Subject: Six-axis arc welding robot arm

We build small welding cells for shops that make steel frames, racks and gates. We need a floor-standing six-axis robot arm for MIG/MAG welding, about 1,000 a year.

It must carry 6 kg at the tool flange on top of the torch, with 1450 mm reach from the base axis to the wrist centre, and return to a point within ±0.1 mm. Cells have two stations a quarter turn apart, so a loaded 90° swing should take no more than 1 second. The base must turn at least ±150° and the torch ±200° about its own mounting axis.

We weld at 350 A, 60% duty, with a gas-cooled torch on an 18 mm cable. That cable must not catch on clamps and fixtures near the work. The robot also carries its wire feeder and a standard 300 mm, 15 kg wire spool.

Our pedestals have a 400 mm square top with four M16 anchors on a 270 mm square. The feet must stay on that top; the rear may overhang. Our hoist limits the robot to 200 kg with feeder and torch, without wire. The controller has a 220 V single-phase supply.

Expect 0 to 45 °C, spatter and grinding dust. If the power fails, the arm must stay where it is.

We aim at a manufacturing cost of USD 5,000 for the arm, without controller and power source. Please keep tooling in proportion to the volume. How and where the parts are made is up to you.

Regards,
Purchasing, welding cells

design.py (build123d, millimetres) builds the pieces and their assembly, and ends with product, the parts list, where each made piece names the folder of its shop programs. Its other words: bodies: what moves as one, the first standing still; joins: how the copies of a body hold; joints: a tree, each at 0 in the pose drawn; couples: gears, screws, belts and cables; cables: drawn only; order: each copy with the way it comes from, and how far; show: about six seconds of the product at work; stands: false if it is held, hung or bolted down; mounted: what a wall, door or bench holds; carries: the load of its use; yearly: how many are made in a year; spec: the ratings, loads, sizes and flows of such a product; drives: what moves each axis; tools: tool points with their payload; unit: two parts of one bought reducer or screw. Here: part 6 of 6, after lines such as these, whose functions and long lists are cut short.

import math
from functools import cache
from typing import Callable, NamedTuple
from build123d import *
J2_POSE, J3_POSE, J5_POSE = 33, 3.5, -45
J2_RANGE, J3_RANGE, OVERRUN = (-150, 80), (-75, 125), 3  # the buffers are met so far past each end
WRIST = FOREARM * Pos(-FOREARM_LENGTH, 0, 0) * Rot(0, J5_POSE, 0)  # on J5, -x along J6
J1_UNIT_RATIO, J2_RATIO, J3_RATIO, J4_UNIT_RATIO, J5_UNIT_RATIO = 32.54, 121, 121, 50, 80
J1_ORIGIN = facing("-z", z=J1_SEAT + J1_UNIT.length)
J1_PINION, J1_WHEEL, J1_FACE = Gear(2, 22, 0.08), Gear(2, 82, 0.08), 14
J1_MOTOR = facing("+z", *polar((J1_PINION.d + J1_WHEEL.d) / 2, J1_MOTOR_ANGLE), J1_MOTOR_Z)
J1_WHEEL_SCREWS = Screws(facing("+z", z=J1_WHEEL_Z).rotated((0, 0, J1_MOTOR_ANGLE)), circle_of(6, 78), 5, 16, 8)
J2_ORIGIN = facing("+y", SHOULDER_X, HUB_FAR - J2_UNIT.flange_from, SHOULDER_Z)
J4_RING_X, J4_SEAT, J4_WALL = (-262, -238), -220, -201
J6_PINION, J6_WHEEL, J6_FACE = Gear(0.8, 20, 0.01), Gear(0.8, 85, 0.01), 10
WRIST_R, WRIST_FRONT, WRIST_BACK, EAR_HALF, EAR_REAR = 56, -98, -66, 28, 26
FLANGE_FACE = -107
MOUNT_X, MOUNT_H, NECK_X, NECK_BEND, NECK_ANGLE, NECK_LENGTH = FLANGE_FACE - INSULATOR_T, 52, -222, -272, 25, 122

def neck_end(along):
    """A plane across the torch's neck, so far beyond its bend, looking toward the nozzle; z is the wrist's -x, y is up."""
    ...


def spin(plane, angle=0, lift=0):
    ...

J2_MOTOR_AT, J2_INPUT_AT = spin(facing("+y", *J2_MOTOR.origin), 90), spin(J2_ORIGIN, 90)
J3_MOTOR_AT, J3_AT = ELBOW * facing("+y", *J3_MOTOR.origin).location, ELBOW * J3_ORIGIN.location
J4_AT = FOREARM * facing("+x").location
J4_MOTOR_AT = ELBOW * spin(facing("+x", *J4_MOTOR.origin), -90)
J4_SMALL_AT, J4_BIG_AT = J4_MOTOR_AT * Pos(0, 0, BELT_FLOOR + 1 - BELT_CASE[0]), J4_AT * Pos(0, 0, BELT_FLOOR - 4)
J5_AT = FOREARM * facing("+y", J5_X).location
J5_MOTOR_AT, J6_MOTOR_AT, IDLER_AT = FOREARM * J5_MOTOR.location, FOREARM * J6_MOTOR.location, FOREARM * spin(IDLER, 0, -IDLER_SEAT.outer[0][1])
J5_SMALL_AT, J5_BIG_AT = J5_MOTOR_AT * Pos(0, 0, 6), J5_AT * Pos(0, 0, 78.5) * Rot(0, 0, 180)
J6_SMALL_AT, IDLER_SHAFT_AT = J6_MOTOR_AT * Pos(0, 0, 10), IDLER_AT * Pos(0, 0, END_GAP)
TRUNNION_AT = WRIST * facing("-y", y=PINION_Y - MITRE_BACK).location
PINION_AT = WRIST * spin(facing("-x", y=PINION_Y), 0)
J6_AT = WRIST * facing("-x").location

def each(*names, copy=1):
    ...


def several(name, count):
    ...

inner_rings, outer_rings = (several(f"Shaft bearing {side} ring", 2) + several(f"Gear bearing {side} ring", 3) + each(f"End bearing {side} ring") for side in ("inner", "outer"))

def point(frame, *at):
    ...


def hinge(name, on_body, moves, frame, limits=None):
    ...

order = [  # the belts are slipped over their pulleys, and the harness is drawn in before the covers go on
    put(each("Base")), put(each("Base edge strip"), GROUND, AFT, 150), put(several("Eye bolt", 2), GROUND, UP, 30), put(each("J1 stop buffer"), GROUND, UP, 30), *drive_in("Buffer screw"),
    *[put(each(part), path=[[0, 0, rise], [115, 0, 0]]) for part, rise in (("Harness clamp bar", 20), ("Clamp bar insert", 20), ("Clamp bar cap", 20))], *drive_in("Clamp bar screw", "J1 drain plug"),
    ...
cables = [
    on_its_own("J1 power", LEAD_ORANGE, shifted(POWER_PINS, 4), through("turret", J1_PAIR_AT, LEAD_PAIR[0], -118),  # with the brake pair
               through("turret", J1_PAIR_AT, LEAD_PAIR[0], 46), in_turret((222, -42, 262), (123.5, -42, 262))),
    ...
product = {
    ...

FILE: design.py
    "joins": [
        *[(f"{a}-1", f"{b}-1", "press") for a, b in (  # the rubber parts are oversize as sold, the port grommet slides in and the edge strip clips on; all are drawn as fitted
            ("J1 lip seal", "Turret"), ("J2 lip seal", "Turret"), ("J3 lip seal", "Elbow housing"), ("J6 lip seal", "Wrist body"), ("J2 lead bush", "Turret"),
            ("Port grommet", "Turret"), ("Base edge strip", "Base"), ("Forearm grommet", "Forearm"), ("J4 bearing inner ring", "J4 drive tube"),
            ("J5 bearing outer ring", "Forearm"), ("Sleeve guard", "Cable sleeve"), ("Tool dowel", "Tool flange"), ("J4 tube shroud", "Elbow housing"), ("Cross shaft lip seal", "Trunnion"),
            ("Welding cable grommet", "Turret side cover"), ("Side grommet", "Elbow side cover"), ("Ring grommet", "Elbow ring"), ("Welding socket boot", "Welding socket"), ("Small pulley flange", "J5 motor pulley"), ("J5 pulley flange", "J5 reducer pulley"), ("J6 pulley flange", "J6 wrist pulley"))],
        ("Guide tube-1", "Guide collar-1", "press"), ("Small pulley flange-2", "Intermediate shaft-1", "press"), *[(pin, "Elbow housing-1", "press") for pin in several("Bracket dowel", 2)],
        *[(f"Wrist {use} plug-{k}", f"Wrist motor housing-{k}", "press") for use in ("power", "encoder") for k in (1, 2)],  # pushed home; their latches are not drawn
        *[(insert, clamp, "clamp") for insert, clamp in zip(several("Arm harness insert", 2) + each("Turret harness insert", "J1 lead insert", "Clamp bar insert"), several("Harness clamp", 3) + each("J1 lead clip", "Clamp bar cap"))],
        *[(race_ring, seat, "press") for race_ring, seat in zip(outer_rings, each("Intermediate seat", "Intermediate seat", "Trunnion", "Pinion sleeve", "Pinion sleeve", "Bearing plug"))],
        *[(pin, "Insulating flange-1", "press") for pin in ["Tool dowel-2", *several("Insulating cap", 6)]],
        ("Mitre gear-1", "Cross shaft-1", "glue"), ("Mitre gear-2", "J6 pinion shaft-1", "glue"),  # retaining compound fills the D bores once the shims are chosen
        *[(standoff, "Connector plate-1", "press") for standoff in several("Standoff", 4)],
        ("Guard band-1", "Guard disc-1", "glue"),  # solvent cement
        ("Spool head-1", "Spool post-1", "weld"), ("Post plate-1", "Spool post-1", "weld"), ("Guide gusset-1", "Guide arm-1", "weld"),  # MAG fillets
    ],
    "joints": [
        hinge("J1", "base", "turret", J1_ORIGIN.location * Rot(180, 0, 0), [-165, 165]),
        hinge("J2", "turret", "lower arm", spin(J2_ORIGIN, 0, 30), [end - J2_POSE for end in J2_RANGE]),
        hinge("J3", "lower arm", "elbow", J3_AT * Pos(0, 0, 30), [end - J3_POSE for end in J3_RANGE]),
        hinge("J4", "elbow", "forearm", J4_AT * Pos(0, 0, sum(J4_RING_X) / 2), [-170, 170]),
        hinge("J5", "forearm", "wrist", J5_AT, [-140 - J5_POSE, 115 - J5_POSE]),
        hinge("J6", "wrist", "flange", J6_AT * Pos(0, 0, -WRIST_FRONT), [-220, 220]),
        hinge("J1 centre gear", "turret", "J1 centre gear", J1_WHEEL_SCREWS.face.location),
        hinge("J1 rotor", "turret", "J1 rotor", J1_MOTOR.location),
        hinge("J2 rotor", "turret", "J2 rotor", J2_MOTOR_AT),
        hinge("J3 rotor", "elbow", "J3 rotor", J3_MOTOR_AT),
        hinge("J4 tube", "elbow", "J4 tube", J4_BIG_AT),
        hinge("J4 rotor", "elbow", "J4 rotor", J4_MOTOR_AT),
        hinge("J5 input", "forearm", "J5 input", J5_BIG_AT),
        hinge("J5 rotor", "forearm", "J5 rotor", J5_MOTOR_AT),
        hinge("J6 pinion", "wrist", "J6 pinion", PINION_AT * Pos(0, 0, 45)),
        hinge("J6 cross shaft", "wrist", "J6 cross shaft", TRUNNION_AT),
        hinge("J6 intermediate", "forearm", "J6 intermediate", IDLER_SHAFT_AT),
        hinge("J6 rotor", "forearm", "J6 rotor", J6_MOTOR_AT),
    ],
    "couples": [
        {"follows": "J1 centre gear", "drive": "J1", "ratio": -J1_UNIT_RATIO, "between": each("J1 reducer input", "J1 reducer carrier"), "unit": True},
        {"follows": "J1 rotor", "drive": "J1 centre gear", "ratio": -J1_WHEEL.teeth / J1_PINION.teeth, "between": each("J1 pinion", "J1 centre gear")},
        {"follows": "J2 rotor", "drive": "J2", "ratio": J2_RATIO, "between": each("J2 reducer input", "J2 reducer carrier"), "unit": True},
        {"follows": "J3 rotor", "drive": "J3", "ratio": -J3_RATIO, "between": each("J3 reducer input", "J3 reducer carrier"), "unit": True},
        {"follows": "J4 tube", "drive": "J4", "ratio": -J4_UNIT_RATIO, "between": each("J4 wave generator", "J4 reducer output"), "unit": True},
        {"follows": "J4 rotor", "drive": "J4 tube", "between": each("J4 motor pulley", "J4 tube pulley"), "belt": "J4 belt-1"},
        {"follows": "J5 input", "drive": "J5", "ratio": -J5_UNIT_RATIO, "between": each("J5 wave generator", "J5 reducer output"), "unit": True},
        {"follows": "J5 rotor", "drive": "J5 input", "between": each("J5 motor pulley", "J5 reducer pulley"), "belt": "J5 belt-1"},
        {"follows": "J6 pinion", "drive": "J6", "ratio": -J6_WHEEL.teeth / J6_PINION.teeth, "between": each("J6 pinion shaft", "J6 ring gear")},
        {"follows": "J6 cross shaft", "drive": "J6 pinion", "ratio": -1, "between": ["Mitre gear-1", "Mitre gear-2"]},
        # bending J5 also turns the cross shaft against its belt; the controller takes that out
        {"follows": "J6 intermediate", "drive": "J6 cross shaft", "between": each("Intermediate shaft", "J6 wrist pulley"), "belt": "J6 second belt-1"},
        {"follows": "J6 rotor", "drive": "J6 intermediate", "between": each("J6 motor pulley", "Intermediate shaft"), "belt": "J6 first belt-1"},
    ],
    "drives": [  # motor torque x ratio x efficiency, or the reducer's rating where that is less
        {"joint": "J1", "by": each("J1 motor stator", "J1 motor rotor"), "rated": 440, "peak": 1200, "speed": 145, "brake": True},
        {"joint": "J2", "by": each("J2 motor stator", "J2 motor rotor"), "rated": 412, "peak": 1029, "speed": 133, "brake": True},
        {"joint": "J3", "by": each("J3 motor stator", "J3 motor rotor"), "rated": 225, "peak": 612, "speed": 145, "brake": True},
        {"joint": "J4", "by": each("J4 motor stator", "J4 motor rotor"), "rated": 70, "peak": 200, "speed": 217, "brake": True},
        {"joint": "J5", "by": each("Wrist motor stator", "Wrist motor rotor"), "rated": 22, "peak": 43, "speed": 172, "brake": True},
        {"joint": "J6", "by": each("Wrist motor stator", "Wrist motor rotor", copy=2), "rated": 9.8, "peak": 15, "speed": 500, "brake": True, "with": "J5"},  # the driver limits the peak to what the last gears bear
    ],
    "tools": [{"on": "Tool flange-1", "at": point(WRIST, FLANGE_FACE, 0, 0), "payload_kg": 6}],
    "cables": cables,
    "order": order,
    "show": [
        {"move": {"J1": -40, "J2": -55, "J3": -20, "J4": 25, "J5": -5, "J6": -60}, "seconds": 1.6},
        {"move": {"J1": -25, "J2": -72, "J3": -12, "J4": 15, "J5": 8, "J6": -100}, "seconds": 0.8},
        {"move": {"J1": 25, "J2": -72, "J3": -12, "J4": -15, "J5": 8, "J6": 130}, "seconds": 2.2, "steady": True},
        {"move": {"J1": 0, "J2": 0, "J3": 0, "J4": 0, "J5": 0, "J6": 0}, "seconds": 1.6},
    ],
    "stands": False,
    "mounted": ["Base-1"],  # by four M16 floor anchors
    "carries": [{"on": ["Feeder bracket-1"], "newtons": 150}, {"on": ["Hub plate-1"], "newtons": 200}],
    "spec": {"grams": 181000, "volts": 220,  # 170 kg for the arm, and an estimate of 11 kg for feeder, torch and spool holder
             # the gas comes by hose through valve, feeder and torch cable; only its way through the torch is listed
             "flows": [{"of": "gas", "bar": 0.3, "in": point(J6_AT, 0, 0, 32 - MOUNT_X), "out": point(J6_AT * neck_end(NECK_LENGTH - 5).location, 4.4, 0, 0), "bore": 1.5}]},
}
